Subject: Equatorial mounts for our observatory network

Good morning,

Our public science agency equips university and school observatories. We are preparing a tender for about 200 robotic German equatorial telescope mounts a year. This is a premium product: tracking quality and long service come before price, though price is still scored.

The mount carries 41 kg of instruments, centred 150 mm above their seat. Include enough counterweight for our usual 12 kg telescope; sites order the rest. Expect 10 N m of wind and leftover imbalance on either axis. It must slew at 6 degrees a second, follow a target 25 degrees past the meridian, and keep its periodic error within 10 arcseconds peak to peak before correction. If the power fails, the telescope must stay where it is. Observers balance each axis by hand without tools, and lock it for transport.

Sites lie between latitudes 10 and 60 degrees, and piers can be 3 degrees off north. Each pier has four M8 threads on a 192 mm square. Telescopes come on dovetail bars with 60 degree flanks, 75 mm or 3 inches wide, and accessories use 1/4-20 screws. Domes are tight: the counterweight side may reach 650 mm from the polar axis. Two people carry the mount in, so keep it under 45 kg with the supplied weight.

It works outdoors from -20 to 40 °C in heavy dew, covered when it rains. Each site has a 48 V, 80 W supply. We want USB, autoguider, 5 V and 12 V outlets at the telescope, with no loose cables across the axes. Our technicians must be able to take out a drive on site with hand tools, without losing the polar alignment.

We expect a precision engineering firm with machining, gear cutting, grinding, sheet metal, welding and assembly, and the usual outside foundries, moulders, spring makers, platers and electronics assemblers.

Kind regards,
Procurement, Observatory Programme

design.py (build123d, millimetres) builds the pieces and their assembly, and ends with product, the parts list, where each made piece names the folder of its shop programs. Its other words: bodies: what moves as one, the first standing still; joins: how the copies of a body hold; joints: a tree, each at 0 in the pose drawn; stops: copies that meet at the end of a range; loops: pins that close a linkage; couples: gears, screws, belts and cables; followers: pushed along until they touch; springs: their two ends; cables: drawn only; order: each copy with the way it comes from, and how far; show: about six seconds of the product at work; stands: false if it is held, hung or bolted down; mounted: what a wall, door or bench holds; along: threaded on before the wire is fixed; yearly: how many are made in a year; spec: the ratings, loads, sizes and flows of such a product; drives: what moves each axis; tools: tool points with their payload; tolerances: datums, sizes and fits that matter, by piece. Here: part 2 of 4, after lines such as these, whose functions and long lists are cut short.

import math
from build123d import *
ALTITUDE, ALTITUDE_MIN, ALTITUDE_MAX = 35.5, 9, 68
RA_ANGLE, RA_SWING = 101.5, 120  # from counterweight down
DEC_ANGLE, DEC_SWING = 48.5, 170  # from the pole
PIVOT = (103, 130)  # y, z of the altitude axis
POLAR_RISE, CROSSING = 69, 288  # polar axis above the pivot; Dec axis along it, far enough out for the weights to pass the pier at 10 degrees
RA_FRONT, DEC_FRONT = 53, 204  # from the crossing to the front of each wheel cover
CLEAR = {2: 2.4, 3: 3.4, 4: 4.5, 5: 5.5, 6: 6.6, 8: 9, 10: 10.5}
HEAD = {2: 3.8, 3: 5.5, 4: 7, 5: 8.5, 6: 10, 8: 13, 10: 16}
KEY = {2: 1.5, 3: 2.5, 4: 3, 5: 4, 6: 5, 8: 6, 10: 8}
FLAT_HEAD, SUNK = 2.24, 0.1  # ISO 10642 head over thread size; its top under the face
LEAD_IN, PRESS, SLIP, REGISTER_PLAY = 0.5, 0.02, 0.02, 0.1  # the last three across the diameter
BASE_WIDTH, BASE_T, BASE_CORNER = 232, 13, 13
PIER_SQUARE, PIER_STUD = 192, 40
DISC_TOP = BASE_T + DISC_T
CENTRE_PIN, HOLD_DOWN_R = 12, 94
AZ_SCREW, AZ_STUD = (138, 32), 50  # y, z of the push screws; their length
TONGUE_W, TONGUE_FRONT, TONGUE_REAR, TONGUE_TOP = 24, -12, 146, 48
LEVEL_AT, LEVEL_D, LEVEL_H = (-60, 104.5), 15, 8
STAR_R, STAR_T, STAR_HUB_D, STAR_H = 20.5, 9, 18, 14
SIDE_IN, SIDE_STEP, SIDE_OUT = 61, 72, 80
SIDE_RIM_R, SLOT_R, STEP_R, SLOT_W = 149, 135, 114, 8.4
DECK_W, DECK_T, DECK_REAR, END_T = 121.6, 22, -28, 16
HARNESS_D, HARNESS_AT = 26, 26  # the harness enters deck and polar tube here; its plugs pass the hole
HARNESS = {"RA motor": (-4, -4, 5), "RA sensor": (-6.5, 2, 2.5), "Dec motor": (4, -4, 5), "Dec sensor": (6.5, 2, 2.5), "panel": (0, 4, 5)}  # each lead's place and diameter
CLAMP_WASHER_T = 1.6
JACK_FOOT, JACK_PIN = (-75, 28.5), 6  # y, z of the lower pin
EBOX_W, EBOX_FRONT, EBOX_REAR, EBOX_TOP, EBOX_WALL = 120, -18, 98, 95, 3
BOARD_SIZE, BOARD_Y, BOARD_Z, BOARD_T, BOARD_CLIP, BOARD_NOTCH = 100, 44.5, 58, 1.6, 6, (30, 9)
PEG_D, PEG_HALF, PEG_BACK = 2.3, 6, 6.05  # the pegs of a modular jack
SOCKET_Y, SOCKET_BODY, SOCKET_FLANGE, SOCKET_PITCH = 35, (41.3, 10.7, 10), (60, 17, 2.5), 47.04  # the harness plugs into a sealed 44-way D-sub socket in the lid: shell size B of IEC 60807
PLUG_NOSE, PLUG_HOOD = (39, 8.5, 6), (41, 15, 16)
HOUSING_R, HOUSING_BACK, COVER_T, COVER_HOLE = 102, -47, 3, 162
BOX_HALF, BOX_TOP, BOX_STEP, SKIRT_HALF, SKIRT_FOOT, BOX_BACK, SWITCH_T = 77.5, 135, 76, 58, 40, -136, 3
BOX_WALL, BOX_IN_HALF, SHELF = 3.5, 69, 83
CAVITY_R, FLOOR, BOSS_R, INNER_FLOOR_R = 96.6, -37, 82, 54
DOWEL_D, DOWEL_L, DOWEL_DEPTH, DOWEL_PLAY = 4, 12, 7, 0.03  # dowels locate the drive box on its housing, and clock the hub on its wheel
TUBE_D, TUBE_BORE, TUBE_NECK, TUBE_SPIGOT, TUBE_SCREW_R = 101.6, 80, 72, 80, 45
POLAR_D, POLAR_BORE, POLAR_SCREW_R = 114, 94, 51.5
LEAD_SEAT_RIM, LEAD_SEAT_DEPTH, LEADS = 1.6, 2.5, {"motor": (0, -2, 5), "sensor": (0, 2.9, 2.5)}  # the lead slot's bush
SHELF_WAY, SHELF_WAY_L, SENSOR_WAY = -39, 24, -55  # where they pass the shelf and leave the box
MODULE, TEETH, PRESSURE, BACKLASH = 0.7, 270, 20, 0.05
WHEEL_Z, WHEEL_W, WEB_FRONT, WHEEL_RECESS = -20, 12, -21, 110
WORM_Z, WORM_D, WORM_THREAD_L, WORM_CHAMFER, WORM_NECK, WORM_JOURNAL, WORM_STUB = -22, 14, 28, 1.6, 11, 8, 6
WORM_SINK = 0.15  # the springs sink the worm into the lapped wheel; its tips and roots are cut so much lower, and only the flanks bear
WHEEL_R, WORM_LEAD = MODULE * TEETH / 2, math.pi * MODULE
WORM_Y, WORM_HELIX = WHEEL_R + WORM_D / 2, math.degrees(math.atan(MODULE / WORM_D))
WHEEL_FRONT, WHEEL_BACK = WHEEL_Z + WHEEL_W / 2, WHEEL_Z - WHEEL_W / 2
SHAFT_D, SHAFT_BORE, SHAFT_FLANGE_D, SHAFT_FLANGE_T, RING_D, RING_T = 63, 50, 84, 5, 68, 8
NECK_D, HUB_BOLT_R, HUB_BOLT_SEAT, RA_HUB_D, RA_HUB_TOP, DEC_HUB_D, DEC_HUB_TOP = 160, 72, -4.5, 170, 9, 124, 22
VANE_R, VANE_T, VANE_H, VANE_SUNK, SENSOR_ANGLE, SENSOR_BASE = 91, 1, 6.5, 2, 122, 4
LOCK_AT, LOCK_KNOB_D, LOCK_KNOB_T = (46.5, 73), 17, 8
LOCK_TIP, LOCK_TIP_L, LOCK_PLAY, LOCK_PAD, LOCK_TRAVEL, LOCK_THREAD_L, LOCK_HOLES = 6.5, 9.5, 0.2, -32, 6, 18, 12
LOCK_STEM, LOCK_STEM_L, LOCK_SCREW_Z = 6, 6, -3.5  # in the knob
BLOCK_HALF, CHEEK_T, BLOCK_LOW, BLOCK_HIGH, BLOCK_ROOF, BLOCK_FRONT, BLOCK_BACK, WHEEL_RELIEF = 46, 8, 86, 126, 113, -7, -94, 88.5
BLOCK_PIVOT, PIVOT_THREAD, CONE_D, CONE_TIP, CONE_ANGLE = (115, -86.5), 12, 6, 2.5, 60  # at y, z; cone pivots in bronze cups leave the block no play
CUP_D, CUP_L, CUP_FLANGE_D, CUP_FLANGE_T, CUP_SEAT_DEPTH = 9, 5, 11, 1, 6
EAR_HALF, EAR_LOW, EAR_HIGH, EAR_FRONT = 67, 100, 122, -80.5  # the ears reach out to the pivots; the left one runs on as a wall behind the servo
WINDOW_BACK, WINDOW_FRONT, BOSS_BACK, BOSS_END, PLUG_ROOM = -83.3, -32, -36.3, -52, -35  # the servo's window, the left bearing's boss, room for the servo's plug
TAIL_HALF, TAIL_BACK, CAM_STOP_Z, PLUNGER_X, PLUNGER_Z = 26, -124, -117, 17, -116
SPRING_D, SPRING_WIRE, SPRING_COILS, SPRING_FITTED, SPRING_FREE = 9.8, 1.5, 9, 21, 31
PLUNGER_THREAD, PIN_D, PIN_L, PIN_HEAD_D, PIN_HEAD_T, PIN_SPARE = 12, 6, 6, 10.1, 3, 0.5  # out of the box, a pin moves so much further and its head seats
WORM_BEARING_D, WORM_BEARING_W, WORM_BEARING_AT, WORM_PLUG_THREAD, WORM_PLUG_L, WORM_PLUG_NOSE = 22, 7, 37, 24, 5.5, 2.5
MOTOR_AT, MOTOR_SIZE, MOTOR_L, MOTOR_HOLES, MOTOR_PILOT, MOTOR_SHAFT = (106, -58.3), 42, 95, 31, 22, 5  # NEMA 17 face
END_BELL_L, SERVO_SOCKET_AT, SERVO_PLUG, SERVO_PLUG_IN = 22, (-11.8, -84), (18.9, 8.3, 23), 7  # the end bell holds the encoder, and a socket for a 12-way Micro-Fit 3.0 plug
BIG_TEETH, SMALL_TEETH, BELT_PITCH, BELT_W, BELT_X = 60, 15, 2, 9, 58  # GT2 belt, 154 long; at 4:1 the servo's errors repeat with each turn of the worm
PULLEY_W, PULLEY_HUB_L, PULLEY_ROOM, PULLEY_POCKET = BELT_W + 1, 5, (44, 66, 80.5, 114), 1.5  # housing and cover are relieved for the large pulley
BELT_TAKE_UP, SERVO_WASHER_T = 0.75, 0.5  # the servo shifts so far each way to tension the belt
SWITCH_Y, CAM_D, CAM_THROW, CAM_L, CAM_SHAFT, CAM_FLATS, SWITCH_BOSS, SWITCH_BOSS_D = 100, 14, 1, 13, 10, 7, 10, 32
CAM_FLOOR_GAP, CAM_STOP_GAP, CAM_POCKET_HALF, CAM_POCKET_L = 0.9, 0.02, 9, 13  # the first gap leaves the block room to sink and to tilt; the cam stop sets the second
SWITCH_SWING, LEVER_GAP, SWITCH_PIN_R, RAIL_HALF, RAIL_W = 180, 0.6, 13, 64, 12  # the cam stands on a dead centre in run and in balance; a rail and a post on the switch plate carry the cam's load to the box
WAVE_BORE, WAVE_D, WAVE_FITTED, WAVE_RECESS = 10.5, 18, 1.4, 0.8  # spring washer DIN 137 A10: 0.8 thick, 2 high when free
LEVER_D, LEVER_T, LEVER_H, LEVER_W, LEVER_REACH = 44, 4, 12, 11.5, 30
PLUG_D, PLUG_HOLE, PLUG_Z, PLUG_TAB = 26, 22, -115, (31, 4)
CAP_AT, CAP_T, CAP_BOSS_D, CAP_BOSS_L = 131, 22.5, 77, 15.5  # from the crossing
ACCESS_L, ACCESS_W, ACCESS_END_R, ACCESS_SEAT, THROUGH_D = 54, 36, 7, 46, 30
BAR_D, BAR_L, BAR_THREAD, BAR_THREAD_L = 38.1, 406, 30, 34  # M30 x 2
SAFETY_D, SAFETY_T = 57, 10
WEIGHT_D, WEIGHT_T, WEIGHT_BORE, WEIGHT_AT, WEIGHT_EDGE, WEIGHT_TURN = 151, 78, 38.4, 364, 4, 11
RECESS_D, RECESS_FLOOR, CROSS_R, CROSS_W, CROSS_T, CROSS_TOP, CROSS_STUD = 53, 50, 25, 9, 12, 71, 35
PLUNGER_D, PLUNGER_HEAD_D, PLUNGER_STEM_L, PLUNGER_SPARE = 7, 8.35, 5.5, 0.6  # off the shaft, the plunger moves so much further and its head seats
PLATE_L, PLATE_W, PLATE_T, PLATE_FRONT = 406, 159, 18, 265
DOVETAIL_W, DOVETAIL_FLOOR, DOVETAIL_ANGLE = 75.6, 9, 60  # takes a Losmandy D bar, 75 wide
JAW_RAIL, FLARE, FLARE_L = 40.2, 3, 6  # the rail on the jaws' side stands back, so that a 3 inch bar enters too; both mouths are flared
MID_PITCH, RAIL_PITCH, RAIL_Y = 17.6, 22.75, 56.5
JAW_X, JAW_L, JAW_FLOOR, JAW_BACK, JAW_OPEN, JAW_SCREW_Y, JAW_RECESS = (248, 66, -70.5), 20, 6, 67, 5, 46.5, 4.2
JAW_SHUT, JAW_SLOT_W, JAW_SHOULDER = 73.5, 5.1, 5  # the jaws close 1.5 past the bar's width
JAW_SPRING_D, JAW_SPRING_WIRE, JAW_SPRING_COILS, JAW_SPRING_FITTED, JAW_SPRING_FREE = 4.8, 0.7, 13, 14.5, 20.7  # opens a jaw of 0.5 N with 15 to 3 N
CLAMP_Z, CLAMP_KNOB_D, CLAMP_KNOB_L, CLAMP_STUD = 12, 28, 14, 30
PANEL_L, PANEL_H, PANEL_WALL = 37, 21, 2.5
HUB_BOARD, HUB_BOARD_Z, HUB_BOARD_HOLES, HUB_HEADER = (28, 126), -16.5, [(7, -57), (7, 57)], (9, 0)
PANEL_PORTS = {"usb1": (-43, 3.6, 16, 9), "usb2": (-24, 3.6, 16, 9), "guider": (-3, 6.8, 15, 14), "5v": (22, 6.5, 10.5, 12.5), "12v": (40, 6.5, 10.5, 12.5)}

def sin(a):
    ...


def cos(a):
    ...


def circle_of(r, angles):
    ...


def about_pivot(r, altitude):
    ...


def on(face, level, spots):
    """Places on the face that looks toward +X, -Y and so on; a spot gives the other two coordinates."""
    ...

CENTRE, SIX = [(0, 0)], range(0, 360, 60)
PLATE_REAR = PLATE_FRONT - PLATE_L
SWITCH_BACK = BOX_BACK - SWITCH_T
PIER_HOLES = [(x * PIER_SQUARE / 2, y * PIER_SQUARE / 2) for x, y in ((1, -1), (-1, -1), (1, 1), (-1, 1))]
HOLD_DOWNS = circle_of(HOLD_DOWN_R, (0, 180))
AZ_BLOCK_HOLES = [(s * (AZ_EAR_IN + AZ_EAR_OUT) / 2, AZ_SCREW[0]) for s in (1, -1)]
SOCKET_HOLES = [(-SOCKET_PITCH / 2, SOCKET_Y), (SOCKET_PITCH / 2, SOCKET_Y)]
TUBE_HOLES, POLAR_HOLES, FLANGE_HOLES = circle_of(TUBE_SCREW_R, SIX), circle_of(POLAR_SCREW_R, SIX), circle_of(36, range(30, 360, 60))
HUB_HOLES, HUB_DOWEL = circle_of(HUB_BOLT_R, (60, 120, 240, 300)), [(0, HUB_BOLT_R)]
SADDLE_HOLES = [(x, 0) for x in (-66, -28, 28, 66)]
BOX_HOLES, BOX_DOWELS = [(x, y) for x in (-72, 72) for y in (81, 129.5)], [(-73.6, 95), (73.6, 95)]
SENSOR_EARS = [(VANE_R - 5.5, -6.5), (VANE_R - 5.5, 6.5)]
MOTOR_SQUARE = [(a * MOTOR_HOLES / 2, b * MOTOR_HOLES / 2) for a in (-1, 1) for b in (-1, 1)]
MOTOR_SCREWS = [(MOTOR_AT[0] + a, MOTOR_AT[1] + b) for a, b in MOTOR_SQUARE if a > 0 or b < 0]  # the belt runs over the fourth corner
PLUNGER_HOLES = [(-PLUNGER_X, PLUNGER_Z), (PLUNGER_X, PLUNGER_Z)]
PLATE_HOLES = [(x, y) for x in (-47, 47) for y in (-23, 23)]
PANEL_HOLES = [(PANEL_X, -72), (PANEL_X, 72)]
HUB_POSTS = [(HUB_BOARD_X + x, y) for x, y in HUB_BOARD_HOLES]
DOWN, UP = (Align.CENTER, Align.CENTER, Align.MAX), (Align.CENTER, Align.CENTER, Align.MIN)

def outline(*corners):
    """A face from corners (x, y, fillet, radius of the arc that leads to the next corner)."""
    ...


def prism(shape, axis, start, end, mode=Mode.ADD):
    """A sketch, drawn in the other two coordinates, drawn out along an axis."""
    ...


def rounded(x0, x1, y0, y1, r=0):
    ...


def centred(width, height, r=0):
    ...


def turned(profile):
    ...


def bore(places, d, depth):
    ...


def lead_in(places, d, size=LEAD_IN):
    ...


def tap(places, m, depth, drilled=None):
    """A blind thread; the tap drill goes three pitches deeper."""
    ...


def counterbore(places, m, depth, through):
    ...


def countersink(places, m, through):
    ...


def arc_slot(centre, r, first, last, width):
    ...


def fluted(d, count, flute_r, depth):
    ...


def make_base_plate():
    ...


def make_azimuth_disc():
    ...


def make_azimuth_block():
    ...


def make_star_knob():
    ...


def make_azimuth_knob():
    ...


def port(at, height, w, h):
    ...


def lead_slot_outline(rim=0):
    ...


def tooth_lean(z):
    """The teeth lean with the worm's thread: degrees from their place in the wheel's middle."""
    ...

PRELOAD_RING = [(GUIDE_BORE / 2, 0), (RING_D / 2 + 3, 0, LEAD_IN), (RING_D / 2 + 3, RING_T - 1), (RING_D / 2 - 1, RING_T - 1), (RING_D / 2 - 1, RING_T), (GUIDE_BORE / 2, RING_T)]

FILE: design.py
def make_preload_ring():
    with BuildPart() as ring:
        turned(PRELOAD_RING)
        bore(on("-Z", 0, circle_of(RING_D / 2 - 0.3, range(0, 360, 90))), 3.1, 4)  # for a pin spanner
    return ring.part


def box_outline(tube_d, hollow):
    """The drive box's section; its skirts close on the tube."""
    gap, wall = tube_d / 2 + 0.3, BOX_WALL
    half = [(math.sqrt(gap**2 - SKIRT_FOOT**2), SKIRT_FOOT), (SKIRT_HALF, SKIRT_FOOT, 4), (SKIRT_HALF, BOX_STEP, 6.5), (BOX_HALF, BOX_STEP, 4), (BOX_HALF, BOX_TOP, 4)]
    whole = half + [(-x, *rest) for x, *rest in half[::-1]]
    if not hollow:
        return outline(*whole[:-1], (*whole[-1], 0, gap))
    inside = [(SKIRT_HALF - wall, SHELF - wall, 6.5), (SKIRT_HALF - wall, SKIRT_FOOT + wall, 6.5), (math.sqrt(gap**2 - (SKIRT_FOOT + wall) ** 2), SKIRT_FOOT + wall, 0, gap)]
    return outline(*whole[:-1], (*whole[-1], 0, gap), (-inside[2][0], inside[2][1]), *[(-x, *rest) for x, *rest in inside[1::-1]], *inside)


def drive_box(tube_d):
    with BuildPart() as box:
        prism(box_outline(tube_d, True), "Z", BOX_BACK, HOUSING_BACK)
        prism(rounded(-BOX_IN_HALF, BOX_IN_HALF, SHELF, BOX_TOP - BOX_WALL, 6.5), "Z", BOX_BACK, HOUSING_BACK, Mode.SUBTRACT)
        prism(rounded(SHELF_WAY - 9, SHELF_WAY + 9, SHELF - 8, SHELF + 4), "Z", BOX_BACK, BOX_BACK + SHELF_WAY_L, Mode.SUBTRACT)  # the leads come up through the shelf
        tap(on("+Z", HOUSING_BACK, BOX_HOLES), 4, 11)
        tap(on("-Z", BOX_BACK, BOX_HOLES), 3, 8)
        bore(on("+Z", HOUSING_BACK, BOX_DOWELS), DOWEL_D + DOWEL_PLAY, DOWEL_DEPTH)
        bore(on("+X", BOX_HALF, [BLOCK_PIVOT]), PIVOT_THREAD, 2 * BOX_HALF)
        bore(on("+Y", BOX_TOP, [(0, PLUG_Z)]), PLUG_HOLE, BOX_WALL)
    return box.part


def switch_plate(tube_d):
    axis, rail = [(0, SWITCH_Y)], SHELF + 0.5
    rib = [(RAIL_HALF, rail, 3), (RAIL_HALF, rail + RAIL_W, 3), (SWITCH_BOSS_D / 2, rail + RAIL_W, 6.5), (SWITCH_BOSS_D / 2, BOX_TOP - BOX_WALL - 3, 3)]
    with BuildPart() as plate:
        prism(box_outline(tube_d, False), "Z", SWITCH_BACK, BOX_BACK)
        prism(outline(*rib, *[(-x, y, r) for x, y, r in rib[::-1]]), "Z", BOX_BACK, BOX_BACK + SWITCH_BOSS)
        bore(on("-Z", SWITCH_BACK, axis), WAVE_D + 1, WAVE_RECESS)
        bore(on("-Z", SWITCH_BACK, axis), CAM_SHAFT, SWITCH_T + SWITCH_BOSS)
        lead_in(on("+Z", BOX_BACK + SWITCH_BOSS, axis), CAM_SHAFT)
        prism(arc_slot(axis[0], SWITCH_PIN_R, 180, 180 + SWITCH_SWING, 3.2), "Z", SWITCH_BACK, SWITCH_BACK + 1.8, Mode.SUBTRACT)
        bore(on("-Z", SWITCH_BACK, [LOCK_AT]), CLEAR[6], SWITCH_T)
        countersink(on("-Z", SWITCH_BACK, BOX_HOLES), 3, SWITCH_T)
    return plate.part


def make_ra_drive_box():
    return drive_box(POLAR_D)


def make_dec_drive_box():
    return drive_box(TUBE_D)


def make_ra_switch_plate():
    return switch_plate(POLAR_D)


def make_dec_switch_plate():
    return switch_plate(TUBE_D)


CAM_LOW, CAM_HIGH = SWITCH_Y + CAM_THROW - CAM_D / 2 - CAM_FLOOR_GAP, SWITCH_Y + CAM_THROW + CAM_D / 2 + CAM_STOP_GAP


WORM_SEAT, WORM_BEARING_END = WORM_BEARING_D + SLIP, WORM_BEARING_AT + WORM_BEARING_W
PIN_SEAT, SPRING_AT = SHELF + PIN_L - PIN_SPARE, SHELF + PIN_L + PIN_HEAD_T


def make_worm_block():
    """Carries worm and servo. Two spring plungers in its tail press the worm into mesh; the cam presses the tail down, and lifts the worm 2.7 out of teeth that engage 1.25.
    With the switch plate off, the servo unplugged and the pivots out, it comes out of the drive box as one; belt and plungers are set on the bench."""
    inner, wall, worm = BLOCK_HALF - CHEEK_T, CHEEK_T - EAR_HALF, [(WORM_Y, WORM_Z)]
    foot = [(BLOCK_HALF, BLOCK_FRONT), (BOSS_END, BLOCK_FRONT), (BOSS_END, BOSS_BACK), (PLUG_ROOM, BOSS_BACK), (PLUG_ROOM, BLOCK_BACK)]
    frame = [(EAR_HALF, BLOCK_BACK), (EAR_HALF, EAR_FRONT), (BLOCK_HALF, EAR_FRONT, 3.2), (BLOCK_HALF, BLOCK_FRONT), (-EAR_HALF, BLOCK_FRONT), (-EAR_HALF, BLOCK_BACK)]
    tail = [(-TAIL_HALF, BLOCK_BACK, 6.5), (-TAIL_HALF, TAIL_BACK, 3), (TAIL_HALF, TAIL_BACK, 3), (TAIL_HALF, BLOCK_BACK, 6.5)]
    window = outline((inner, WINDOW_BACK, 3.2), (inner, WINDOW_FRONT, 3.2), (-inner, WINDOW_FRONT, 3.2), (-inner, BOSS_BACK), (wall, BOSS_BACK, 3.2), (wall, WINDOW_BACK, 3.2))
    pilot, (y, z) = MOTOR_PILOT / 2 + BELT_TAKE_UP, MOTOR_AT
    with BuildPart() as block:
        prism(outline(*foot, *tail, (BLOCK_HALF, BLOCK_BACK)), "Y", BLOCK_LOW, EAR_LOW)
        prism(outline(*frame, *tail), "Y", EAR_LOW, BLOCK_HIGH)
        prism(rounded(-EAR_HALF, wall + 1, BLOCK_BACK, BLOCK_FRONT), "Y", EAR_HIGH, BLOCK_HIGH, Mode.SUBTRACT)
        prism(window, "Y", BLOCK_LOW, BLOCK_HIGH, Mode.SUBTRACT)
        prism(rounded(-inner, inner, BOSS_BACK, BLOCK_FRONT), "Y", BLOCK_LOW, BLOCK_ROOF, Mode.SUBTRACT)
        prism(rounded(BOSS_END, BLOCK_HALF, BOSS_BACK, BLOCK_FRONT), "Y", BLOCK_LOW, WHEEL_RELIEF - 1, Mode.SUBTRACT)
        prism(rounded(-WORM_BEARING_END, BLOCK_HALF, BOSS_BACK, BLOCK_FRONT), "Y", BLOCK_LOW, WHEEL_RELIEF, Mode.SUBTRACT)
        prism(outline((y, z - pilot, 0, pilot), (y - pilot, z, 0, pilot), (y, z + pilot), (BOX_TOP, z + pilot), (BOX_TOP, z - pilot)), "X", inner, BLOCK_HALF, Mode.SUBTRACT)
        bore(on("+X", BLOCK_HALF, MOTOR_SCREWS), 3 + 2 * BELT_TAKE_UP, CHEEK_T)
        bore(on("-X", -EAR_HALF, worm), WORM_PLUG_THREAD + 1, EAR_HALF + BOSS_END)
        bore(on("-X", BOSS_END, worm), WORM_PLUG_THREAD, WORM_PLUG_L + 0.5)
        bore(on("-X", BOSS_END, worm), WORM_PLUG_THREAD - 1, WORM_PLUG_L + WORM_PLUG_NOSE)
        bore(on("-X", BOSS_END, worm), WORM_SEAT, WORM_BEARING_END - BOSS_END)  # both seats in one cut, down to the far bearing's shoulder
        bore(on("+X", BLOCK_HALF, worm), WORM_BEARING_D - 4, CHEEK_T)
        for face, side in (("+X", 1), ("-X", -1)):
            bore(on(face, side * EAR_HALF, [BLOCK_PIVOT]), CUP_D, CUP_SEAT_DEPTH)
            lead_in(on(face, side * EAR_HALF, [BLOCK_PIVOT]), CUP_D, 0.3)
        prism(rounded(-CAM_POCKET_HALF, CAM_POCKET_HALF, CAM_LOW, CAM_HIGH + 1.7, 3.2), "Z", TAIL_BACK, TAIL_BACK + CAM_POCKET_L, Mode.SUBTRACT)
        bore(on("+Y", BLOCK_HIGH, [(0, CAM_STOP_Z)]), 8, BLOCK_HIGH - CAM_HIGH)
        tap(on("+Y", BLOCK_HIGH, PLUNGER_HOLES), PLUNGER_THREAD, 15.5, BLOCK_HIGH - PIN_SEAT)
        bore(on("-Y", BLOCK_LOW, PLUNGER_HOLES), PIN_D + 0.1, PIN_SEAT - BLOCK_LOW)
    return block.part


WORM_TIP = BELT_X + PULLEY_W / 2 + PULLEY_HUB_L
WORM_SEAT_R = WORM_JOURNAL / 2 + 0.003  # a light press in the bearings
WORM_CREST, WORM_ROOT = WORM_D / 2 + MODULE - WORM_SINK, WORM_D / 2 - 1.25 * MODULE - WORM_SINK
WORM_HALF = [(WORM_CREST, WORM_THREAD_L / 2, WORM_CHAMFER), (WORM_NECK / 2, WORM_THREAD_L / 2), (WORM_NECK / 2, WORM_BEARING_AT, 0.3), (WORM_SEAT_R, WORM_BEARING_AT), (WORM_SEAT_R, WORM_BEARING_END, LEAD_IN)]
WORM_BLANK = [(0, -WORM_BEARING_END), *[(r, -z, *c) for r, z, *c in WORM_HALF[::-1]], *WORM_HALF, (WORM_STUB / 2 - 0.01, WORM_BEARING_END), (WORM_STUB / 2 - 0.01, WORM_TIP, LEAD_IN), (0, WORM_TIP)]
SET_SCREW_X = WORM_TIP - PULLEY_HUB_L / 2


def make_worm():
    """Single start, right hand. Lapped with its wheel, and passed only under 3 um of lead error and run-out together (7 arcsec)."""
    slope, out = math.tan(math.radians(PRESSURE)), WORM_CREST + 0.1
    gap = [(r, s * (WORM_LEAD / 4 + (r - WORM_D / 2) * slope)) for r, s in ((WORM_ROOT, -1), (out, -1), (out, 1), (WORM_ROOT, 1))]
    turn = Solid.sweep((Plane.XZ * outline(*gap)).face(), Wire([Edge.make_helix(WORM_LEAD, WORM_LEAD, WORM_D / 2)]), is_frenet=True)
    turns = math.ceil(WORM_THREAD_L / 2 / WORM_LEAD) + 1
    with BuildPart() as worm:
        turned(WORM_BLANK)
        for k in range(-turns, turns):
            add(Pos(0, 0, k * WORM_LEAD) * turn, mode=Mode.SUBTRACT, clean=False)
        prism(rounded(-4, 4, SET_SCREW_X - 4, WORM_TIP), "X", WORM_STUB / 2 - 0.5, WORM_STUB, Mode.SUBTRACT)
    return worm.part


WORM_PLUG = [(0, 1), (WORM_BEARING_D / 2 - 2, 1), (WORM_BEARING_D / 2 - 2, 0), (WORM_BEARING_D / 2 - 0.2, 0, 0.3), (WORM_BEARING_D / 2 - 0.2, WORM_PLUG_NOSE), (WORM_PLUG_THREAD / 2, WORM_PLUG_NOSE, 0.6),
             (WORM_PLUG_THREAD / 2, WORM_PLUG_NOSE + WORM_PLUG_L, 0.6), (0, WORM_PLUG_NOSE + WORM_PLUG_L)]


def make_worm_plug():
    """M24 x 1; its rim bears on one outer ring and preloads both of the worm's bearings."""
    with BuildPart() as plug:
        turned(WORM_PLUG)
        prism(centred(WORM_PLUG_THREAD + 2, 2.2), "Z", WORM_PLUG_NOSE + WORM_PLUG_L - 2, WORM_PLUG_NOSE + WORM_PLUG_L, Mode.SUBTRACT)
    return plug.part


CUP_FACE, CONE_SLOPE = EAR_HALF + CUP_FLANGE_T, math.tan(math.radians(CONE_ANGLE / 2))
CONE_L, PIVOT_NECK, PIVOT_SCREW_L, PIVOT_KEY = (CONE_D - CONE_TIP) / 2 / CONE_SLOPE, BOX_IN_HALF - CUP_FACE, BOX_HALF - CUP_FACE, 5
PIVOT_SCREW = [(0, 0.3 - CONE_L), (CONE_TIP / 2 + 0.3 * CONE_SLOPE, 0.3 - CONE_L), (CONE_D / 2 + PIVOT_NECK * CONE_SLOPE, PIVOT_NECK), (PIVOT_THREAD / 2, PIVOT_NECK, 0.7),
               (PIVOT_THREAD / 2, PIVOT_SCREW_L, 0.7), (0, PIVOT_SCREW_L)]
PIVOT_CUP = [(CONE_TIP / 2, -CUP_FLANGE_T - CUP_L), (CUP_D / 2 + PRESS, -CUP_FLANGE_T - CUP_L, LEAD_IN), (CUP_D / 2 + PRESS, -CUP_FLANGE_T), (CUP_FLANGE_D / 2, -CUP_FLANGE_T), (CUP_FLANGE_D / 2, 0),
             (CONE_D / 2, 0), (CONE_TIP / 2, -CONE_L)]
PLUNGER_PIN = [(0, 0), (PIN_D / 2, 0, -2), (PIN_D / 2, PIN_L), (PIN_HEAD_D / 2, PIN_L), (PIN_HEAD_D / 2, PIN_L + PIN_HEAD_T, 0.3), (0, PIN_L + PIN_HEAD_T)]


def make_block_pivot():
    """M12 x 1 in the box's wall. Both are screwed in until the worm is centred and the greased cones bear with 300 N."""
    with BuildPart() as pivot:
        turned(PIVOT_SCREW)
        bore(on("+Z", PIVOT_SCREW_L, CENTRE), PIVOT_KEY, 6)
        hex_socket(PIVOT_SCREW_L, PIVOT_KEY, 4)
    return pivot.part


def make_pivot_cup():
    with BuildPart() as cup:
        turned(PIVOT_CUP)
    return cup.part


def make_plunger_pin():
    with BuildPart() as pin:
        turned(PLUNGER_PIN)
    return pin.part


def coil(d, wire, length):
    with BuildPart() as spring:
        Cylinder(d / 2, length, align=UP)
        Cylinder(d / 2 - wire, length, align=UP, mode=Mode.SUBTRACT)
    return spring.part


def make_plunger_spring():
    return coil(SPRING_D, SPRING_WIRE, SPRING_FITTED)


CAM_NECK, CAM_TONGUE = SWITCH_BOSS + SWITCH_T + LEVER_GAP, 3.4
CAM_BLANK = [(0, -CAM_NECK - CAM_TONGUE), (CAM_SHAFT / 2 - 0.02, -CAM_NECK - CAM_TONGUE, LEAD_IN), (CAM_SHAFT / 2 - 0.02, 0), (CAM_D / 2 + CAM_THROW + 0.5, 0), (CAM_D / 2 + CAM_THROW + 0.5, CAM_L), (0, CAM_L)]


def make_switch_cam():
    with BuildPart() as cam:
        turned(CAM_BLANK[:3] + CENTRE)
        with Locations((0, CAM_THROW, 0)):
            Cylinder(CAM_D / 2, CAM_L, align=UP)
        for side in (1, -1):
            prism(rounded(side * CAM_FLATS / 2, side * CAM_D, -CAM_D, CAM_D), "Z", -CAM_NECK - CAM_TONGUE, -CAM_NECK, Mode.SUBTRACT)
        tap(on("-Z", -CAM_NECK - CAM_TONGUE, CENTRE), 4, 8)
    return cam.part


def make_switch_lever():
    with BuildPart() as lever:
        Cylinder(LEVER_D / 2, LEVER_T, align=DOWN)
        prism(rounded(-LEVER_W / 2, LEVER_W / 2, 1 - LEVER_D / 2, LEVER_REACH, 3), "Z", -LEVER_H, -LEVER_T)
        prism(rounded(-LEVER_W / 2, LEVER_W / 2, 0, LEVER_REACH, 3), "Z", -LEVER_T, 0)
        fillet([e for e in lever.edges().filter_by(Axis.Z) if abs(math.hypot(e.center().X, e.center().Y) - LEVER_D / 2) < 0.01 and e.center().Y > 0], 3.2)
        prism(rounded(-CAM_FLATS / 2 - 0.03, CAM_FLATS / 2 + 0.03, -6, 6, 2.2), "Z", -CAM_TONGUE - 0.2, 0, Mode.SUBTRACT)
        counterbore(on("-Z", -LEVER_H, CENTRE), 4, 4.2, LEVER_H)
        bore(on("+Z", 0, [(-SWITCH_PIN_R, 0)]), 2.98, LEVER_T)
    return lever.part


LOCK_NOSE = WHEEL_BACK - 2
LOCK_END = SWITCH_BACK - LOCK_TRAVEL
LOCK_SHOULDER, LOCK_FLAT = LOCK_NOSE - LOCK_TIP_L, LOCK_STEM / 2 - 0.5
LOCK_ROD = [(0, LOCK_NOSE), (LOCK_TIP / 2, LOCK_NOSE, 0.8), (LOCK_TIP / 2, LOCK_SHOULDER), (4, LOCK_SHOULDER - 0.75), (4, BOX_BACK), (LOCK_STEM / 2 - 0.025, BOX_BACK),
            (LOCK_STEM / 2 - 0.025, LOCK_END - LOCK_STEM_L, 0.4), (0, LOCK_END - LOCK_STEM_L)]
LOCK_KNOB = [(0, -LOCK_KNOB_T), (LOCK_KNOB_D / 2, -LOCK_KNOB_T, 0.8), (LOCK_KNOB_D / 2, 0, 0.8), (LOCK_STEM / 2, 0, 0.3), (LOCK_STEM / 2, -LOCK_STEM_L), (0, -LOCK_STEM_L)]


def make_lock_rod():
    """Screwed home through the housing (M8), its nose enters a hole in the wheel."""
    with BuildPart() as rod:
        turned(LOCK_ROD)
        prism(rounded(-4, 4, LOCK_END - LOCK_STEM_L, LOCK_END - 1), "X", LOCK_FLAT, LOCK_STEM, Mode.SUBTRACT)
    return rod.part


def make_lock_knob():
    with BuildPart() as knob:
        turned(LOCK_KNOB)
        bore(on("+X", LOCK_KNOB_D / 2, [(0, LOCK_SCREW_Z)]), 3, LOCK_KNOB_D / 2)
    return knob.part


# ---- Hubs, Dec tube fittings, counterweight
HUB_FOOT = [(WHEEL_RECESS / 2 - 5, WHEEL_FRONT - 3), ((WHEEL_RECESS - REGISTER_PLAY) / 2, WHEEL_FRONT - 3, LEAD_IN), ((WHEEL_RECESS - REGISTER_PLAY) / 2, WHEEL_FRONT), (NECK_D / 2, WHEEL_FRONT, LEAD_IN)]
SADDLE_SEAT = -4
RA_HUB = HUB_FOOT + [(NECK_D / 2, 1), (RA_HUB_D / 2, 1), (RA_HUB_D / 2, RA_HUB_TOP, 1), (THROUGH_D / 2, RA_HUB_TOP), (THROUGH_D / 2, SADDLE_SEAT, -1.5), (WHEEL_RECESS / 2 - 5, SADDLE_SEAT)]
DEC_HUB = HUB_FOOT + [(NECK_D / 2, 1, LEAD_IN), (DEC_HUB_D / 2, 1), (DEC_HUB_D / 2, DEC_HUB_TOP, LEAD_IN), (43, DEC_HUB_TOP, LEAD_IN), (43, 0), (WHEEL_RECESS / 2 - 5, -7)]
CABLE_WAY = (10, 9)  # width, depth of the notches for the panel's cable


def make_ra_hub():
    with BuildPart() as hub:
        turned(RA_HUB)
        bore(on("+X", RA_HUB_D, [(0, RA_FRONT)]), TUBE_D, 2 * RA_HUB_D)  # the Dec tube lies in this trough
        counterbore(on("+Z", RA_HUB_TOP, HUB_HOLES), 6, RA_HUB_TOP - HUB_BOLT_SEAT, RA_HUB_TOP - WHEEL_FRONT)
        counterbore(on("-Z", WHEEL_FRONT, SADDLE_HOLES), 8, SADDLE_SEAT - WHEEL_FRONT, RA_HUB_TOP - WHEEL_FRONT)
        bore(on("-Z", WHEEL_FRONT, HUB_DOWEL), DOWEL_D + REGISTER_PLAY, DOWEL_DEPTH)
    return hub.part


def make_dec_hub():
    with BuildPart() as hub:
        turned(DEC_HUB)
        counterbore(on("+Z", 1, HUB_HOLES), 6, 1 - HUB_BOLT_SEAT, 1 - WHEEL_FRONT)
        bore(on("-Z", WHEEL_FRONT, HUB_DOWEL), DOWEL_D + REGISTER_PLAY, DOWEL_DEPTH)
        tap(on("+Z", DEC_HUB_TOP, PLATE_HOLES), 6, 13)
        prism(rounded(0, DEC_HUB_D, -CABLE_WAY[0] / 2, CABLE_WAY[0] / 2), "Z", DEC_HUB_TOP - CABLE_WAY[1], DEC_HUB_TOP, Mode.SUBTRACT)
    return hub.part


END_CAP = [(BAR_THREAD / 2, -4), ((TUBE_BORE - REGISTER_PLAY) / 2, -4, LEAD_IN), ((TUBE_BORE - REGISTER_PLAY) / 2, 0), (TUBE_D / 2, 0, 0.3), (TUBE_D / 2, CAP_T, 0.8), (CAP_BOSS_D / 2, CAP_T),
           (CAP_BOSS_D / 2, CAP_T + CAP_BOSS_L, -1.5), (BAR_THREAD / 2, CAP_T + CAP_BOSS_L)]
WEIGHT_SHAFT = [(0, -BAR_THREAD_L), (BAR_THREAD / 2, -BAR_THREAD_L, 1.5), (BAR_THREAD / 2, -5.5), (BAR_THREAD / 2 - 1.5, -4), (BAR_THREAD / 2 - 1.5, 0), (BAR_D / 2, 0, LEAD_IN), (BAR_D / 2, BAR_L, 1), (0, BAR_L)]
SAFETY_KNOB = [(4, 0), (SAFETY_D / 2, 0, 1), (SAFETY_D / 2, SAFETY_T, 1), (4, SAFETY_T, 4 * (FLAT_HEAD - 1) + SUNK)]
COUNTERWEIGHT = [(WEIGHT_BORE / 2, 0, 1), (WEIGHT_D / 2, 0, -WEIGHT_EDGE), (WEIGHT_D / 2, WEIGHT_T, -WEIGHT_EDGE), (WEIGHT_BORE / 2, WEIGHT_T, 1)]
PLUNGER_L = CROSS_TOP - CROSS_STUD - BAR_D / 2
PLUNGER_SEAT = BAR_D / 2 + PLUNGER_STEM_L - PLUNGER_SPARE
WEIGHT_PLUNGER = [(0, 0), (PLUNGER_D / 2, 0, 0.8), (PLUNGER_D / 2, PLUNGER_STEM_L), (PLUNGER_HEAD_D / 2, PLUNGER_STEM_L), (PLUNGER_HEAD_D / 2, PLUNGER_L, LEAD_IN), (0, PLUNGER_L)]


def make_end_cap():
    with BuildPart() as cap:
        turned(END_CAP)
        counterbore(on("+Z", CAP_T, TUBE_HOLES), 5, 5.2, CAP_T)
    return cap.part


def make_counterweight_shaft():
    with BuildPart() as shaft:
        turned(WEIGHT_SHAFT)
        tap(on("+Z", BAR_L, CENTRE), 8, 18)
    return shaft.part


def make_safety_knob():
    """Tapped M8 and locked on its screw, so that both come off by hand as one."""
    with BuildPart() as knob:
        turned(SAFETY_KNOB)
    return knob.part


def make_counterweight():
    with BuildPart() as weight:
        turned(COUNTERWEIGHT)
        bore(on("+X", WEIGHT_D / 2, [(0, WEIGHT_T / 2)]), RECESS_D, WEIGHT_D / 2 - RECESS_FLOOR)
        tap(on("+X", RECESS_FLOOR, [(0, WEIGHT_T / 2)]), 10, 17, RECESS_FLOOR - PLUNGER_SEAT)
        bore(on("+X", RECESS_FLOOR, [(0, WEIGHT_T / 2)]), PLUNGER_D + 0.1, RECESS_FLOOR)
    return weight.part


def make_weight_knob():
    arm = [(CROSS_R - 0.6, -CROSS_W / 2, 1.5), (CROSS_R - 0.6, CROSS_W / 2, 1.5), (CROSS_W / 2, CROSS_W / 2, 7)]
    with BuildPart() as knob:
        prism(outline(*[(x * cos(a) - y * sin(a), x * sin(a) + y * cos(a), r) for a in range(0, 360, 90) for x, y, r in arm]), "Z", -CROSS_T, 0)
        chamfer(knob.edges().group_by(Axis.Z)[-1], 0.6)
        bore(on("+Z", 0, CENTRE), 10, CROSS_T)
    return knob.part


def make_weight_plunger():
    with BuildPart() as plunger:
        turned(WEIGHT_PLUNGER)
    return plunger.part


# ---- Instrument plate
UNDERCUT = (PLATE_T - DOVETAIL_FLOOR) / math.tan(math.radians(DOVETAIL_ANGLE))
JAW_NOSE, JAW_POCKET_AT = JAW_SHUT - DOVETAIL_W / 2, DOVETAIL_W / 2 - 9
JAW_SPRING_AT = JAW_SCREW_Y + JAW_SHOULDER / 2
GRID_D = 6.35  # 1/4-20 holes for tube rings


def plate_pockets():
    """(diameter, depth): spots of the round pockets that lighten the plate from below."""
    mid = [PLATE_FRONT - 9.5 - k * MID_PITCH for k in range(23)]
    rail = [JAW_X[0] - k * RAIL_PITCH for k in range(-1, 18)]
    sides = lambda xs, ys: [(x, s * y) for x in xs for y in ys for s in (1, -1)]
    between = [x - RAIL_PITCH / 2 for x in rail]
    groups = {(14.5, 6.5): sides(mid, (MID_PITCH / 2, 1.5 * MID_PITCH)),
              (5, 6.5): [(x - MID_PITCH / 2, k * MID_PITCH) for x in mid[:-1] for k in range(-2, 3)],
              (14.5, 14): sides(rail, [RAIL_Y]),
              (10, 14): sides(between, (RAIL_Y - 12.6, RAIL_Y + 13)),
              (8.5, 14): sides(rail, [RAIL_Y - 12.9]) + sides([PLATE_FRONT - 6.5], (RAIL_Y - 12.6, RAIL_Y + 13)),
              (8.5, 9): sides(rail, [RAIL_Y + 13.6]),
              (5, 14): sides([x + (x > JAW_X[0]) * 0.5 for x in between], (RAIL_Y - 3.7, RAIL_Y + 3.7))}
    free = lambda x, y, r: (PLATE_REAR + r + 1.5 < x < PLATE_FRONT - r - 1.5 and all(math.dist((x, y), s) > r + 8 for s in PLATE_HOLES + PANEL_HOLES)
                            and not any(y > 30 + r and abs(x - jaw) < r + 4 for jaw in JAW_X))
    found = {}
    for (d, depth), spots in groups.items():
        for x, y in spots:
            if free(x, y, d / 2):
                under_jaw = y + d / 2 > JAW_POCKET_AT - 1 and y - d / 2 < JAW_BACK + JAW_OPEN + 1 and any(abs(x - jaw) < JAW_L / 2 + d / 2 + 1 for jaw in JAW_X)
                at_mouth = not PLATE_REAR + FLARE_L < x - d / 2 < x + d / 2 < PLATE_FRONT - FLARE_L
                under_slot = abs(y) - d / 2 < (JAW_RAIL if y > 0 else DOVETAIL_W / 2) + FLARE * at_mouth + 1
                found.setdefault((d, JAW_FLOOR - 2 if under_jaw else DOVETAIL_FLOOR - 2.5 if under_slot else depth), []).append((x, y))
    return found


def dovetail_corners(inset):
    """The channel's outline, so far inside the foot of its walls; the flares run on past the plate's ends."""
    shift = inset * math.tan(math.atan2(FLARE, FLARE_L) / 2)
    rear, front = PLATE_REAR + FLARE_L - shift, PLATE_FRONT - FLARE_L + shift
    wall = [(rear - 4 * FLARE_L, 4 * FLARE), (rear, 0), (front, 0), (front + 4 * FLARE_L, 4 * FLARE)]
    return [(x, side * (rail - inset + flare)) for side, rail in ((-1, DOVETAIL_W / 2), (1, JAW_RAIL)) for x, flare in wall[::-side]]

def make_instrument_plate():
    pockets = plate_pockets()
    with BuildPart() as plate:
        prism(rounded(PLATE_REAR, PLATE_FRONT, -PLATE_W / 2, PLATE_W / 2, 4), "Z", 0, PLATE_T)
        loft([Plane.XY.offset(z) * outline(*dovetail_corners(inset)) for z, inset in ((DOVETAIL_FLOOR, 0), (PLATE_T, UNDERCUT))], ruled=True, mode=Mode.SUBTRACT)
        for x in JAW_X:
            prism(rounded(x - JAW_L / 2 - 0.1, x + JAW_L / 2 + 0.1, JAW_POCKET_AT, JAW_BACK + JAW_OPEN + 0.5, 3.2), "Z", JAW_FLOOR, PLATE_T, Mode.SUBTRACT)
        bore(on("+Y", PLATE_W / 2, [(x, CLAMP_Z) for x in JAW_X]), 6, PLATE_W / 2 - JAW_BACK)
        bore(on("-Z", 0, [(x, JAW_SCREW_Y) for x in JAW_X]), 4, JAW_FLOOR)
        countersink(on("+Z", DOVETAIL_FLOOR, PLATE_HOLES), 6, DOVETAIL_FLOOR)
        tap(on("-Z", 0, PANEL_HOLES), 4, 10)
        bore(on("+Z", PLATE_T, [s for s in pockets[8.5, 9] if round((JAW_X[0] - s[0]) / RAIL_PITCH) % 2]), GRID_D, PLATE_T - 9)
        for (d, depth), spots in pockets.items():
            bore(on("-Z", 0, spots), d, depth)
    return plate.part


def make_dovetail_jaw():
    """Its long heel keeps the pull on its screw at 1.5 times what the bar's flank lifts; a spring between screw and heel opens it as the knob is backed off."""
    nose, land = lambda z: JAW_NOSE - UNDERCUT * (z - DOVETAIL_FLOOR) / (PLATE_T - DOVETAIL_FLOOR), PLATE_T - 0.8
    side, seat = [(JAW_L / 2 - 3, JAW_POCKET_AT + 1, 0), (JAW_L / 2, JAW_NOSE + 2, 0), (JAW_L / 2, JAW_BACK, 3)], JAW_SPRING_AT + JAW_SPRING_FITTED
    with BuildPart() as jaw:
        prism(outline((nose(JAW_FLOOR), JAW_FLOOR), (JAW_BACK, JAW_FLOOR), (JAW_BACK, PLATE_T), (nose(land), PLATE_T), (nose(land), land)), "X", -JAW_L / 2, JAW_L / 2)
        prism(outline(*side, *[(-x, y, r) for x, y, r in side[::-1]]), "Z", JAW_FLOOR, PLATE_T, Mode.INTERSECT)
        for width, depth in ((JAW_SLOT_W, PLATE_T), (9.6, JAW_RECESS)):
            with BuildSketch(Plane.XY.offset(PLATE_T)):
                with Locations((0, JAW_SCREW_Y - JAW_OPEN / 2)):
                    SlotCenterToCenter(JAW_OPEN, width, rotation=90)
            extrude(amount=-depth, mode=Mode.SUBTRACT)
        channel = rounded(-JAW_SLOT_W / 2, JAW_SLOT_W / 2, JAW_SCREW_Y, seat) + rounded(-5, 5, seat - 4.6, seat, 2.2)
        prism(channel, "Z", JAW_FLOOR, JAW_FLOOR + JAW_SLOT_W, Mode.SUBTRACT)
    return jaw.part


def make_jaw_spring():
    return coil(JAW_SPRING_D, JAW_SPRING_WIRE, JAW_SPRING_FITTED)


def make_clamp_knob():
    with BuildPart() as knob:
        prism(fluted(CLAMP_KNOB_D, 10, 3.3, 1.2), "Z", -CLAMP_KNOB_L, 0)
        chamfer(knob.edges().group_by(Axis.Z)[-1], 0.6)
        bore(on("+Z", 0, CENTRE), 6, CLAMP_KNOB_L)
    return knob.part


def make_instrument_panel():
    x0, x1, side = PLATE_REAR + PANEL_WALL, PLATE_REAR + PANEL_L - PANEL_WALL, HUB_BOARD[1] / 2 + 3
    with BuildPart() as panel:
        prism(rounded(PLATE_REAR, PLATE_REAR + PANEL_L, -PLATE_W / 2, PLATE_W / 2, 4), "Z", -PANEL_H, 0)
        prism(rounded(x0, x1, -side, side, 3.2), "Z", HUB_BOARD_Z, 0, Mode.SUBTRACT)
        prism(rounded(x0, x1, -side + 14, side - 14, 3.2), "Z", HUB_BOARD_Z - 3, 0, Mode.SUBTRACT)
        bore(on("+Z", HUB_BOARD_Z, HUB_POSTS), 3, PANEL_H + HUB_BOARD_Z)
        counterbore(on("-Z", -PANEL_H, PANEL_HOLES), 4, 4.2, PANEL_H)
        prism(rounded(x1 - 1, x1 + 5, -CABLE_WAY[0] / 2, CABLE_WAY[0] / 2), "Z", -CABLE_WAY[1], 0, Mode.SUBTRACT)
        for at, height, w, h in PANEL_PORTS.values():
            prism(port(at, HUB_BOARD_Z + BOARD_T + height, w, h), "X", PLATE_REAR, x0, Mode.SUBTRACT)
    return panel.part


def make_hub_board():
    with BuildPart() as board:
        prism(rounded(-HUB_BOARD[0] / 2, HUB_BOARD[0] / 2, -HUB_BOARD[1] / 2, HUB_BOARD[1] / 2), "Z", 0, BOARD_T)
        bore(on("+Z", BOARD_T, HUB_BOARD_HOLES), 3.2, BOARD_T)
        bore(on("+Z", BOARD_T, [(PEG_BACK - HUB_BOARD[0] / 2, PANEL_PORTS["guider"][0] + s * PEG_HALF) for s in (1, -1)]), PEG_D, BOARD_T)
    return board.part


# ---- Bought parts
def hex_socket(z, across, depth):
    with BuildSketch(Plane.XY.offset(z)) as socket:
        RegularPolygon(across / 2, 6, major_radius=False)
    extrude(socket.sketch, amount=-depth, mode=Mode.SUBTRACT)


def make_cap_screw(m, length):
    with BuildPart() as screw:
        turned([(0, -length), (m / 2, -length, 0.1 * m), (m / 2, 0), (HEAD[m] / 2, 0), (HEAD[m] / 2, m, 0.1 * m), (0, m)])
        hex_socket(m, KEY[m], 0.55 * m)
    return screw.part


def make_flat_screw(m, length):
    with BuildPart() as screw:
        turned([(0, -length), (m / 2, -length, 0.1 * m), (m / 2, (1 - FLAT_HEAD) * m / 2), (FLAT_HEAD * m / 2, 0), (0, 0)])
        hex_socket(0, 0.65 * m, 0.44 * m)
    return screw.part


def make_set_screw(m, length):
    with BuildPart() as screw:
        turned([(0, -length), (m / 2, -length, min(0.6, 0.12 * m)), (m / 2, 0), (0, 0)])
        hex_socket(0, m / 2, min(0.39 * length, 0.6 * m))
    return screw.part


def make_thin_nut(m, across, height):
    with BuildPart() as nut:
        with BuildSketch():
            RegularPolygon(across / 2, 6, major_radius=False)
            Circle(m / 2, mode=Mode.SUBTRACT)
        extrude(amount=height)
    return nut.part


def make_round(profile):
    with BuildPart() as piece:
        turned(profile)
    return piece.part


def make_dowel(d, length):
    return make_round([(0, 0), (d / 2, 0, 0.1 * d), (d / 2, length, 0.1 * d), (0, length)])


def make_ring(inside, outside, height, edge=0):
    return make_round([(inside / 2, 0, edge), (outside / 2, 0, edge), (outside / 2, height, edge), (inside / 2, height, edge)])


def make_angular_ring(seat_d, gap):
    """A ring of the worm's bearing: the inner one has its shoulder at z = 0, the outer one at the other face."""
    return make_round([(seat_d / 2, 0, 0.3), (seat_d / 2, WORM_BEARING_W, 0.3), (6.5 + gap, WORM_BEARING_W), (6.5 + gap, 4.5), (8.5 + gap, 2.5), (8.5 + gap, 0)])


def make_shoulder_screw():
    with BuildPart() as screw:
        turned([(0, -5.5), (2, -5.5, 0.4), (2, 0), (JAW_SHOULDER / 2, 0), (JAW_SHOULDER / 2, 8), (4.5, 8), (4.5, 11.5, 0.4), (0, 11.5)])
        hex_socket(11.5, 2.5, 2)
    return screw.part


def make_plug():
    """Two tabs take a fingernail."""
    with BuildPart() as plug:
        turned([(0, 1.5), (PLUG_D / 2, 1.5, -1), (PLUG_D / 2, 0), (PLUG_HOLE / 2, 0), (PLUG_HOLE / 2, -BOX_WALL), (PLUG_HOLE / 2 + 0.4, -BOX_WALL),
                (PLUG_HOLE / 2 - 0.6, -BOX_WALL - 2), (PLUG_HOLE / 2 - 1.2, -BOX_WALL - 2), (PLUG_HOLE / 2 - 1.2, 0), (0, 0)])
        prism(centred(*PLUG_TAB, 1), "Z", 0.3, 1.3)
    return plug.part


def make_blanking_plug():
    r, t = CLEAR[8] / 2, FLOOR - 4 - HOUSING_BACK
    return make_round([(0, 0.8), (r + 1, 0.8, -0.6), (r + 1, 0), (r, 0), (r, -t), (r + 0.35, -t), (r - 0.5, -t - 1.5), (r - 1, -t - 1.5), (r - 1, 0), (0, 0)])


def make_harness_socket():
    """Its flange lies on the lid, on a gasket; short leads run from it to the board's headers."""
    with BuildPart() as socket:
        prism(centred(*SOCKET_FLANGE[:2], 3), "Z", 0, SOCKET_FLANGE[2])
        prism(centred(*SOCKET_BODY[:2], 3), "Z", -SOCKET_BODY[2], 0)
        prism(centred(*PLUG_NOSE[:2], 2.5), "Z", SOCKET_FLANGE[2] - PLUG_NOSE[2], SOCKET_FLANGE[2], Mode.SUBTRACT)
        bore(on("+Z", SOCKET_FLANGE[2], [(x, 0) for x, _ in SOCKET_HOLES]), CLEAR[3], SOCKET_FLANGE[2])
    return socket.part


def make_harness_plug():
    with BuildPart() as plug:
        prism(centred(*PLUG_HOOD[:2], 3), "Z", 0, PLUG_HOOD[2])
        prism(centred(PLUG_NOSE[0] + 2 * PRESS, PLUG_NOSE[1] + 2 * PRESS, 2.5), "Z", -PLUG_NOSE[2], 0)
    return plug.part


def make_harness_bush():
    """Split, and fitted round the harness, which slides in it as the altitude is set."""
    r = HARNESS_D / 2
    return make_round([(r - 2, -8, -0.8), (r + 0.05, -8, LEAD_IN), (r + 0.05, 0), (r + 1.5, 0), (r + 1.5, 1.2), (r - 2, 1.2, -1)])


def make_lead_bush():
    """A split rubber insert: pushed into its slot, it grips each lead and relieves its plugs."""
    with BuildPart() as bush:
        prism(lead_slot_outline(0.05), "Y", -7, 0)
        prism(lead_slot_outline(LEAD_SEAT_RIM - 0.2), "Y", 0, 1.2)
        for x, z, d in LEADS.values():
            bore(on("+Y", 1.2, [(x, z)]), d, 8.2)
    return bush.part


def make_slot_grommet():
    """Slides into the panel's notch and grips the cable; the instrument plate shuts it in. x runs through the wall."""
    w, h = CABLE_WAY[0] / 2, CABLE_WAY[1]
    with BuildPart() as grommet:
        prism(rounded(-w - 1.5, w + 1.5, -h - 1.5, 0), "X", -1.2, PANEL_WALL + 1.2)
        prism(rounded(-w - 2, w + 2, -h - 2, 0) - rounded(-w, w, -h, 1), "X", 0, PANEL_WALL, Mode.SUBTRACT)
        bore(on("+X", PANEL_WALL + 1.2, [(0, -h / 2)]), HARNESS["panel"][2], PANEL_WALL + 2.4)
    return grommet.part


def make_servo():
    """Face at z = 0, body below: flange, ribbed stator, end bell with encoder and socket."""
    h = MOTOR_SIZE / 2
    with BuildPart() as servo:
        prism(rounded(-h, h, -h, h, 4), "Z", -7, 0)
        prism(fluted(MOTOR_SIZE - 1, 16, 2.2, 0.8), "Z", END_BELL_L - MOTOR_L, -7)
        prism(rounded(1 - h, h - 1, 1 - h, h - 1, 3), "Z", -MOTOR_L, END_BELL_L - MOTOR_L)
        prism(Pos(*SERVO_SOCKET_AT) * centred(SERVO_PLUG[1], SERVO_PLUG[0], 1), "Y", 1 - h, 1 - h + SERVO_PLUG_IN, Mode.SUBTRACT)
        Cylinder(MOTOR_PILOT / 2, 2, align=UP)
        bore(on("+Z", 2, CENTRE), MOTOR_SHAFT + 0.06, 12)
        bore(on("+Z", -10, CENTRE), 22.6, 60)
        bore(on("+Z", 0, MOTOR_SQUARE), 3, 5.5)
    return servo.part


def make_servo_rotor():
    with BuildPart() as rotor:
        turned([(0, -69.9), (11, -69.9), (11, -10.1), (MOTOR_SHAFT / 2, -10.1), (MOTOR_SHAFT / 2, 24, 0.4), (0, 24)])
        prism(rounded(-4, 4, 8, 24), "X", MOTOR_SHAFT / 2 - 0.5, MOTOR_SHAFT, Mode.SUBTRACT)
    return rotor.part


def make_servo_plug():
    with BuildPart() as plug:
        prism(centred(SERVO_PLUG[1] + 2 * PRESS, SERVO_PLUG[0] + 2 * PRESS, 1), "Y", SERVO_PLUG_IN - SERVO_PLUG[2], SERVO_PLUG_IN)
    return plug.part


def pulley_r(teeth):
    return teeth * BELT_PITCH / 2 / math.pi - 0.254


def make_pulley(teeth, shaft, hub_d, hub_side):
    """The belt runs at z = 0; an M3 set screw in the hub bears on the shaft's flat."""
    with BuildPart() as pulley:
        Cylinder(pulley_r(teeth), PULLEY_W)
        with PolarLocations(pulley_r(teeth) - 0.2, teeth):
            Cylinder(0.55, PULLEY_W, mode=Mode.SUBTRACT)
        with Locations((0, 0, hub_side * (PULLEY_W + PULLEY_HUB_L) / 2)):
            Cylinder(hub_d / 2, PULLEY_HUB_L)
        if hub_d / 2 > pulley_r(teeth):
            with Locations((0, 0, -hub_side * (PULLEY_W + 0.5) / 2)):
                Cylinder(hub_d / 2, 0.5)
        Cylinder(shaft / 2, 30, mode=Mode.SUBTRACT)
        bore(on("+X", hub_d / 2, [(0, hub_side * (SET_SCREW_X - BELT_X))]), 3, hub_d / 2)
    return pulley.part


def make_belt():
    span = math.dist((WORM_Y, WORM_Z), MOTOR_AT)
    big, small = pulley_r(BIG_TEETH), pulley_r(SMALL_TEETH)
    a = math.degrees(math.acos((big - small) / span))
    loop = lambda t: outline(((big + t) * cos(a), (big + t) * sin(a), 0, -big - t), (-big - t, 0, 0, -big - t), ((big + t) * cos(a), -(big + t) * sin(a)),
                             (span + (small + t) * cos(a), -(small + t) * sin(a), 0, -small - t), (span + (small + t) * cos(a), (small + t) * sin(a)))
    with BuildPart() as belt:
        prism(loop(0.65), "Z", -BELT_W / 2, BELT_W / 2)
        prism(loop(0.01), "Z", -BELT_W / 2, BELT_W / 2, Mode.SUBTRACT)
    return belt.part


def make_home_sensor():
    """A slotted optical switch: x is radial, and the vane passes through its fork."""
    mid = VANE_R + VANE_T / 2
    with BuildPart() as sensor:
        prism(rounded(VANE_R - 8.5, VANE_R - 2.5, -9.5, 9.5, 2), "Z", 0, SENSOR_BASE)
        prism(rounded(mid - 4.4, mid + 4.4, -3, 3), "Z", 0, 10)
        prism(rounded(mid - 1.5, mid + 1.5, -3, 3), "Z", SENSOR_BASE, 10, Mode.SUBTRACT)
        bore(on("+Z", SENSOR_BASE, SENSOR_EARS), 3, SENSOR_BASE)
    return sensor.part


def make_toggle_switch():
    with BuildPart() as switch:
        Box(13, 8, 10, align=DOWN)
        Cylinder(3, 7, align=UP)
        Cylinder(1.4, 16, align=UP)
    return switch.part


# ---- Frames
BASE = Pos(0, 0, PIER_STUD - STAR_H - BASE_T)  # the pier studs reach down to z = 0
POLAR = BASE * Pos(0, *PIVOT) * Rot(90 - ALTITUDE, 0, 0)
RA_UNIT = POLAR * Pos(0, POLAR_RISE, CROSSING - RA_FRONT)
CROSS = POLAR * Pos(0, POLAR_RISE, CROSSING) * Rot(0, 0, RA_ANGLE - 90)  # x toward the counterweight
DEC_UNIT = CROSS * Location(Plane(origin=(-DEC_FRONT, 0, 0), x_dir=(0, -1, 0), z_dir=(-1, 0, 0)))
UNITS, WHEEL_ANGLES = (RA_UNIT, DEC_UNIT), (RA_ANGLE - 90, DEC_ANGLE - 90)
WHEELS = [unit * Rot(0, 0, a) for unit, a in zip(UNITS, WHEEL_ANGLES)]
WORMS = [unit * Location(Plane(origin=(0, WORM_Y, WORM_Z), x_dir=(0, -1, 0), z_dir=(1, 0, 0))) * Rot(0, 0, (a + tooth_lean(WORM_Z) - 90) * TEETH % 360) for unit, a in zip(UNITS, WHEEL_ANGLES)]
MOTORS = [unit * Location(Plane(origin=(BLOCK_HALF - CHEEK_T, *MOTOR_AT), x_dir=(0, 1, 0), z_dir=(1, 0, 0))) for unit in UNITS]
BELT = Location(Plane(origin=(BELT_X, WORM_Y, WORM_Z), x_dir=(0, MOTOR_AT[0] - WORM_Y, MOTOR_AT[1] - WORM_Z), z_dir=(1, 0, 0)))
SMALL_PULLEYS = [motor * Pos(0, 0, BELT_X - BLOCK_HALF + CHEEK_T) for motor in MOTORS]
SERVO_PLUGS = [motor * Pos(SERVO_SOCKET_AT[0], 1 - MOTOR_SIZE / 2, SERVO_SOCKET_AT[1]) for motor in MOTORS]
LEVERS = [unit * Pos(0, SWITCH_Y, SWITCH_BACK - LEVER_GAP) for unit in UNITS]
SOCKET = BASE * Pos(0, SOCKET_Y, EBOX_TOP + EBOX_WALL)
OUTWARD = CROSS * Location(Plane(origin=(0, 0, 0), x_dir=(0, -1, 0), z_dir=(1, 0, 0)))
WEIGHT = CROSS * Rot(WEIGHT_TURN, 0, 0) * Location(Plane(origin=(WEIGHT_AT, 0, 0), x_dir=(0, 0, 1), z_dir=(1, 0, 0)))
CROSS_KNOB = WEIGHT * Location(Plane(origin=(CROSS_TOP, 0, WEIGHT_T / 2), x_dir=(0, 1, 1), z_dir=(1, 0, 0)))
PLATE = WHEELS[1] * Pos(0, 0, DEC_HUB_TOP) * Rot(0, 0, 180)
CLAMPS = [PLATE * p for p in on("+Y", JAW_BACK + CLAMP_STUD, [(x, CLAMP_Z) for x in JAW_X])]
JACK_TOP = about_pivot(SLOT_R, ALTITUDE)
JACK = BASE * Pos(0, *JACK_FOOT) * Rot(-math.degrees(math.atan2(JACK_TOP[0] - JACK_FOOT[0], JACK_TOP[1] - JACK_FOOT[1])), 0, 0)
JACK_HEAD = JACK * Pos(0, 0, math.dist(JACK_FOOT, JACK_TOP)) * Rot(180, 0, 0)
REAR_PANEL = POLAR * Pos(0, POLAR_RISE, DECK_REAR - END_T) * Rot(180, 0, 0)
SIDES = [Location(Plane(origin=(0, 0, 0), x_dir=(0, s, 0), z_dir=(s, 0, 0))) for s in (1, -1)]
PIER_KNOBS = [BASE * Pos(*spot, BASE_T) * Rot(0, 0, a) for spot, a in zip(PIER_HOLES, (20, 15, -10, 0))]
AZ_KNOBS = [BASE * Pos(0, *AZ_SCREW) * side * Pos(0, 0, TONGUE_W / 2 + AZ_STUD - STAR_H) * Rot(0, 0, 35) for side in SIDES]
ALT_KNOBS = [BASE * Pos(0, *JACK_TOP) * side * Pos(0, 0, SIDE_STEP + CLAMP_WASHER_T) for side in SIDES]
PIVOTS = [BASE * Pos(0, *PIVOT) * side * Pos(0, 0, DECK_W / 2) for side in SIDES]


def placed(frames, places, piece):
    return [frame * place * piece for frame in frames for place in places]


def lifted(z):
    return [Pos(0, 0, z)]


HERE = [Location()]

if __name__ == "__main__":
    cap_m3x6, cap_m4x10, cap_m5x16, cap_m6x20, cap_m8x16 = (make_cap_screw(*size) for size in ((3, 6), (4, 10), (5, 16), (6, 20), (8, 16)))
    flat_m3x10, flat_m6x20, stud_m8x40 = make_flat_screw(3, 10), make_flat_screw(6, 20), make_set_screw(8, PIER_STUD)
    pivots = [Pos(0, *BLOCK_PIVOT) * side * Pos(0, 0, CUP_FACE) for side in SIDES]
    worm_seats = [Rot(a, 0, 0) * Pos(0, 0, WORM_BEARING_AT) for a in (0, 180)]
    assembly = Compound(children=[
        BASE * make_base_plate(),  # Base plate-1
        BASE * Pos(0, 0, 1) * make_dowel(CENTRE_PIN, 20),  # Centre pin-1
        BASE * Pos(*LEVEL_AT, BASE_T - LEVEL_H) * make_dowel(LEVEL_D, LEVEL_H),  # Bubble level-1
        BASE * make_azimuth_block(),  # Azimuth block-1
        *placed([BASE], on("-Z", 5.5, AZ_BLOCK_HOLES), cap_m5x16),  # Azimuth block screw
        *placed(PIER_KNOBS + ALT_KNOBS, HERE, make_star_knob()),  # Star knob
        *placed(AZ_KNOBS, HERE, make_azimuth_knob()),  # Azimuth knob
        *placed(PIER_KNOBS, lifted(STAR_H), stud_m8x40),  # Pier stud
        *placed(AZ_KNOBS, lifted(STAR_H), make_set_screw(8, AZ_STUD)),  # Azimuth screw
        *placed(ALT_KNOBS, lifted(STAR_H), stud_m8x40),  # Altitude clamp stud
        *placed(ALT_KNOBS, lifted(-CLAMP_WASHER_T), make_ring(8.4, 16, CLAMP_WASHER_T)),  # Altitude clamp washer
        *placed([BASE], on("+Z", DISC_TOP, HOLD_DOWNS), make_ring(8.4, 24, 2)),  # Hold down washer
        *placed([BASE], on("+Z", DISC_TOP + 2, HOLD_DOWNS), make_cap_screw(8, 20)),  # Hold down bolt
        BASE * make_azimuth_disc(),  # Azimuth disc-1
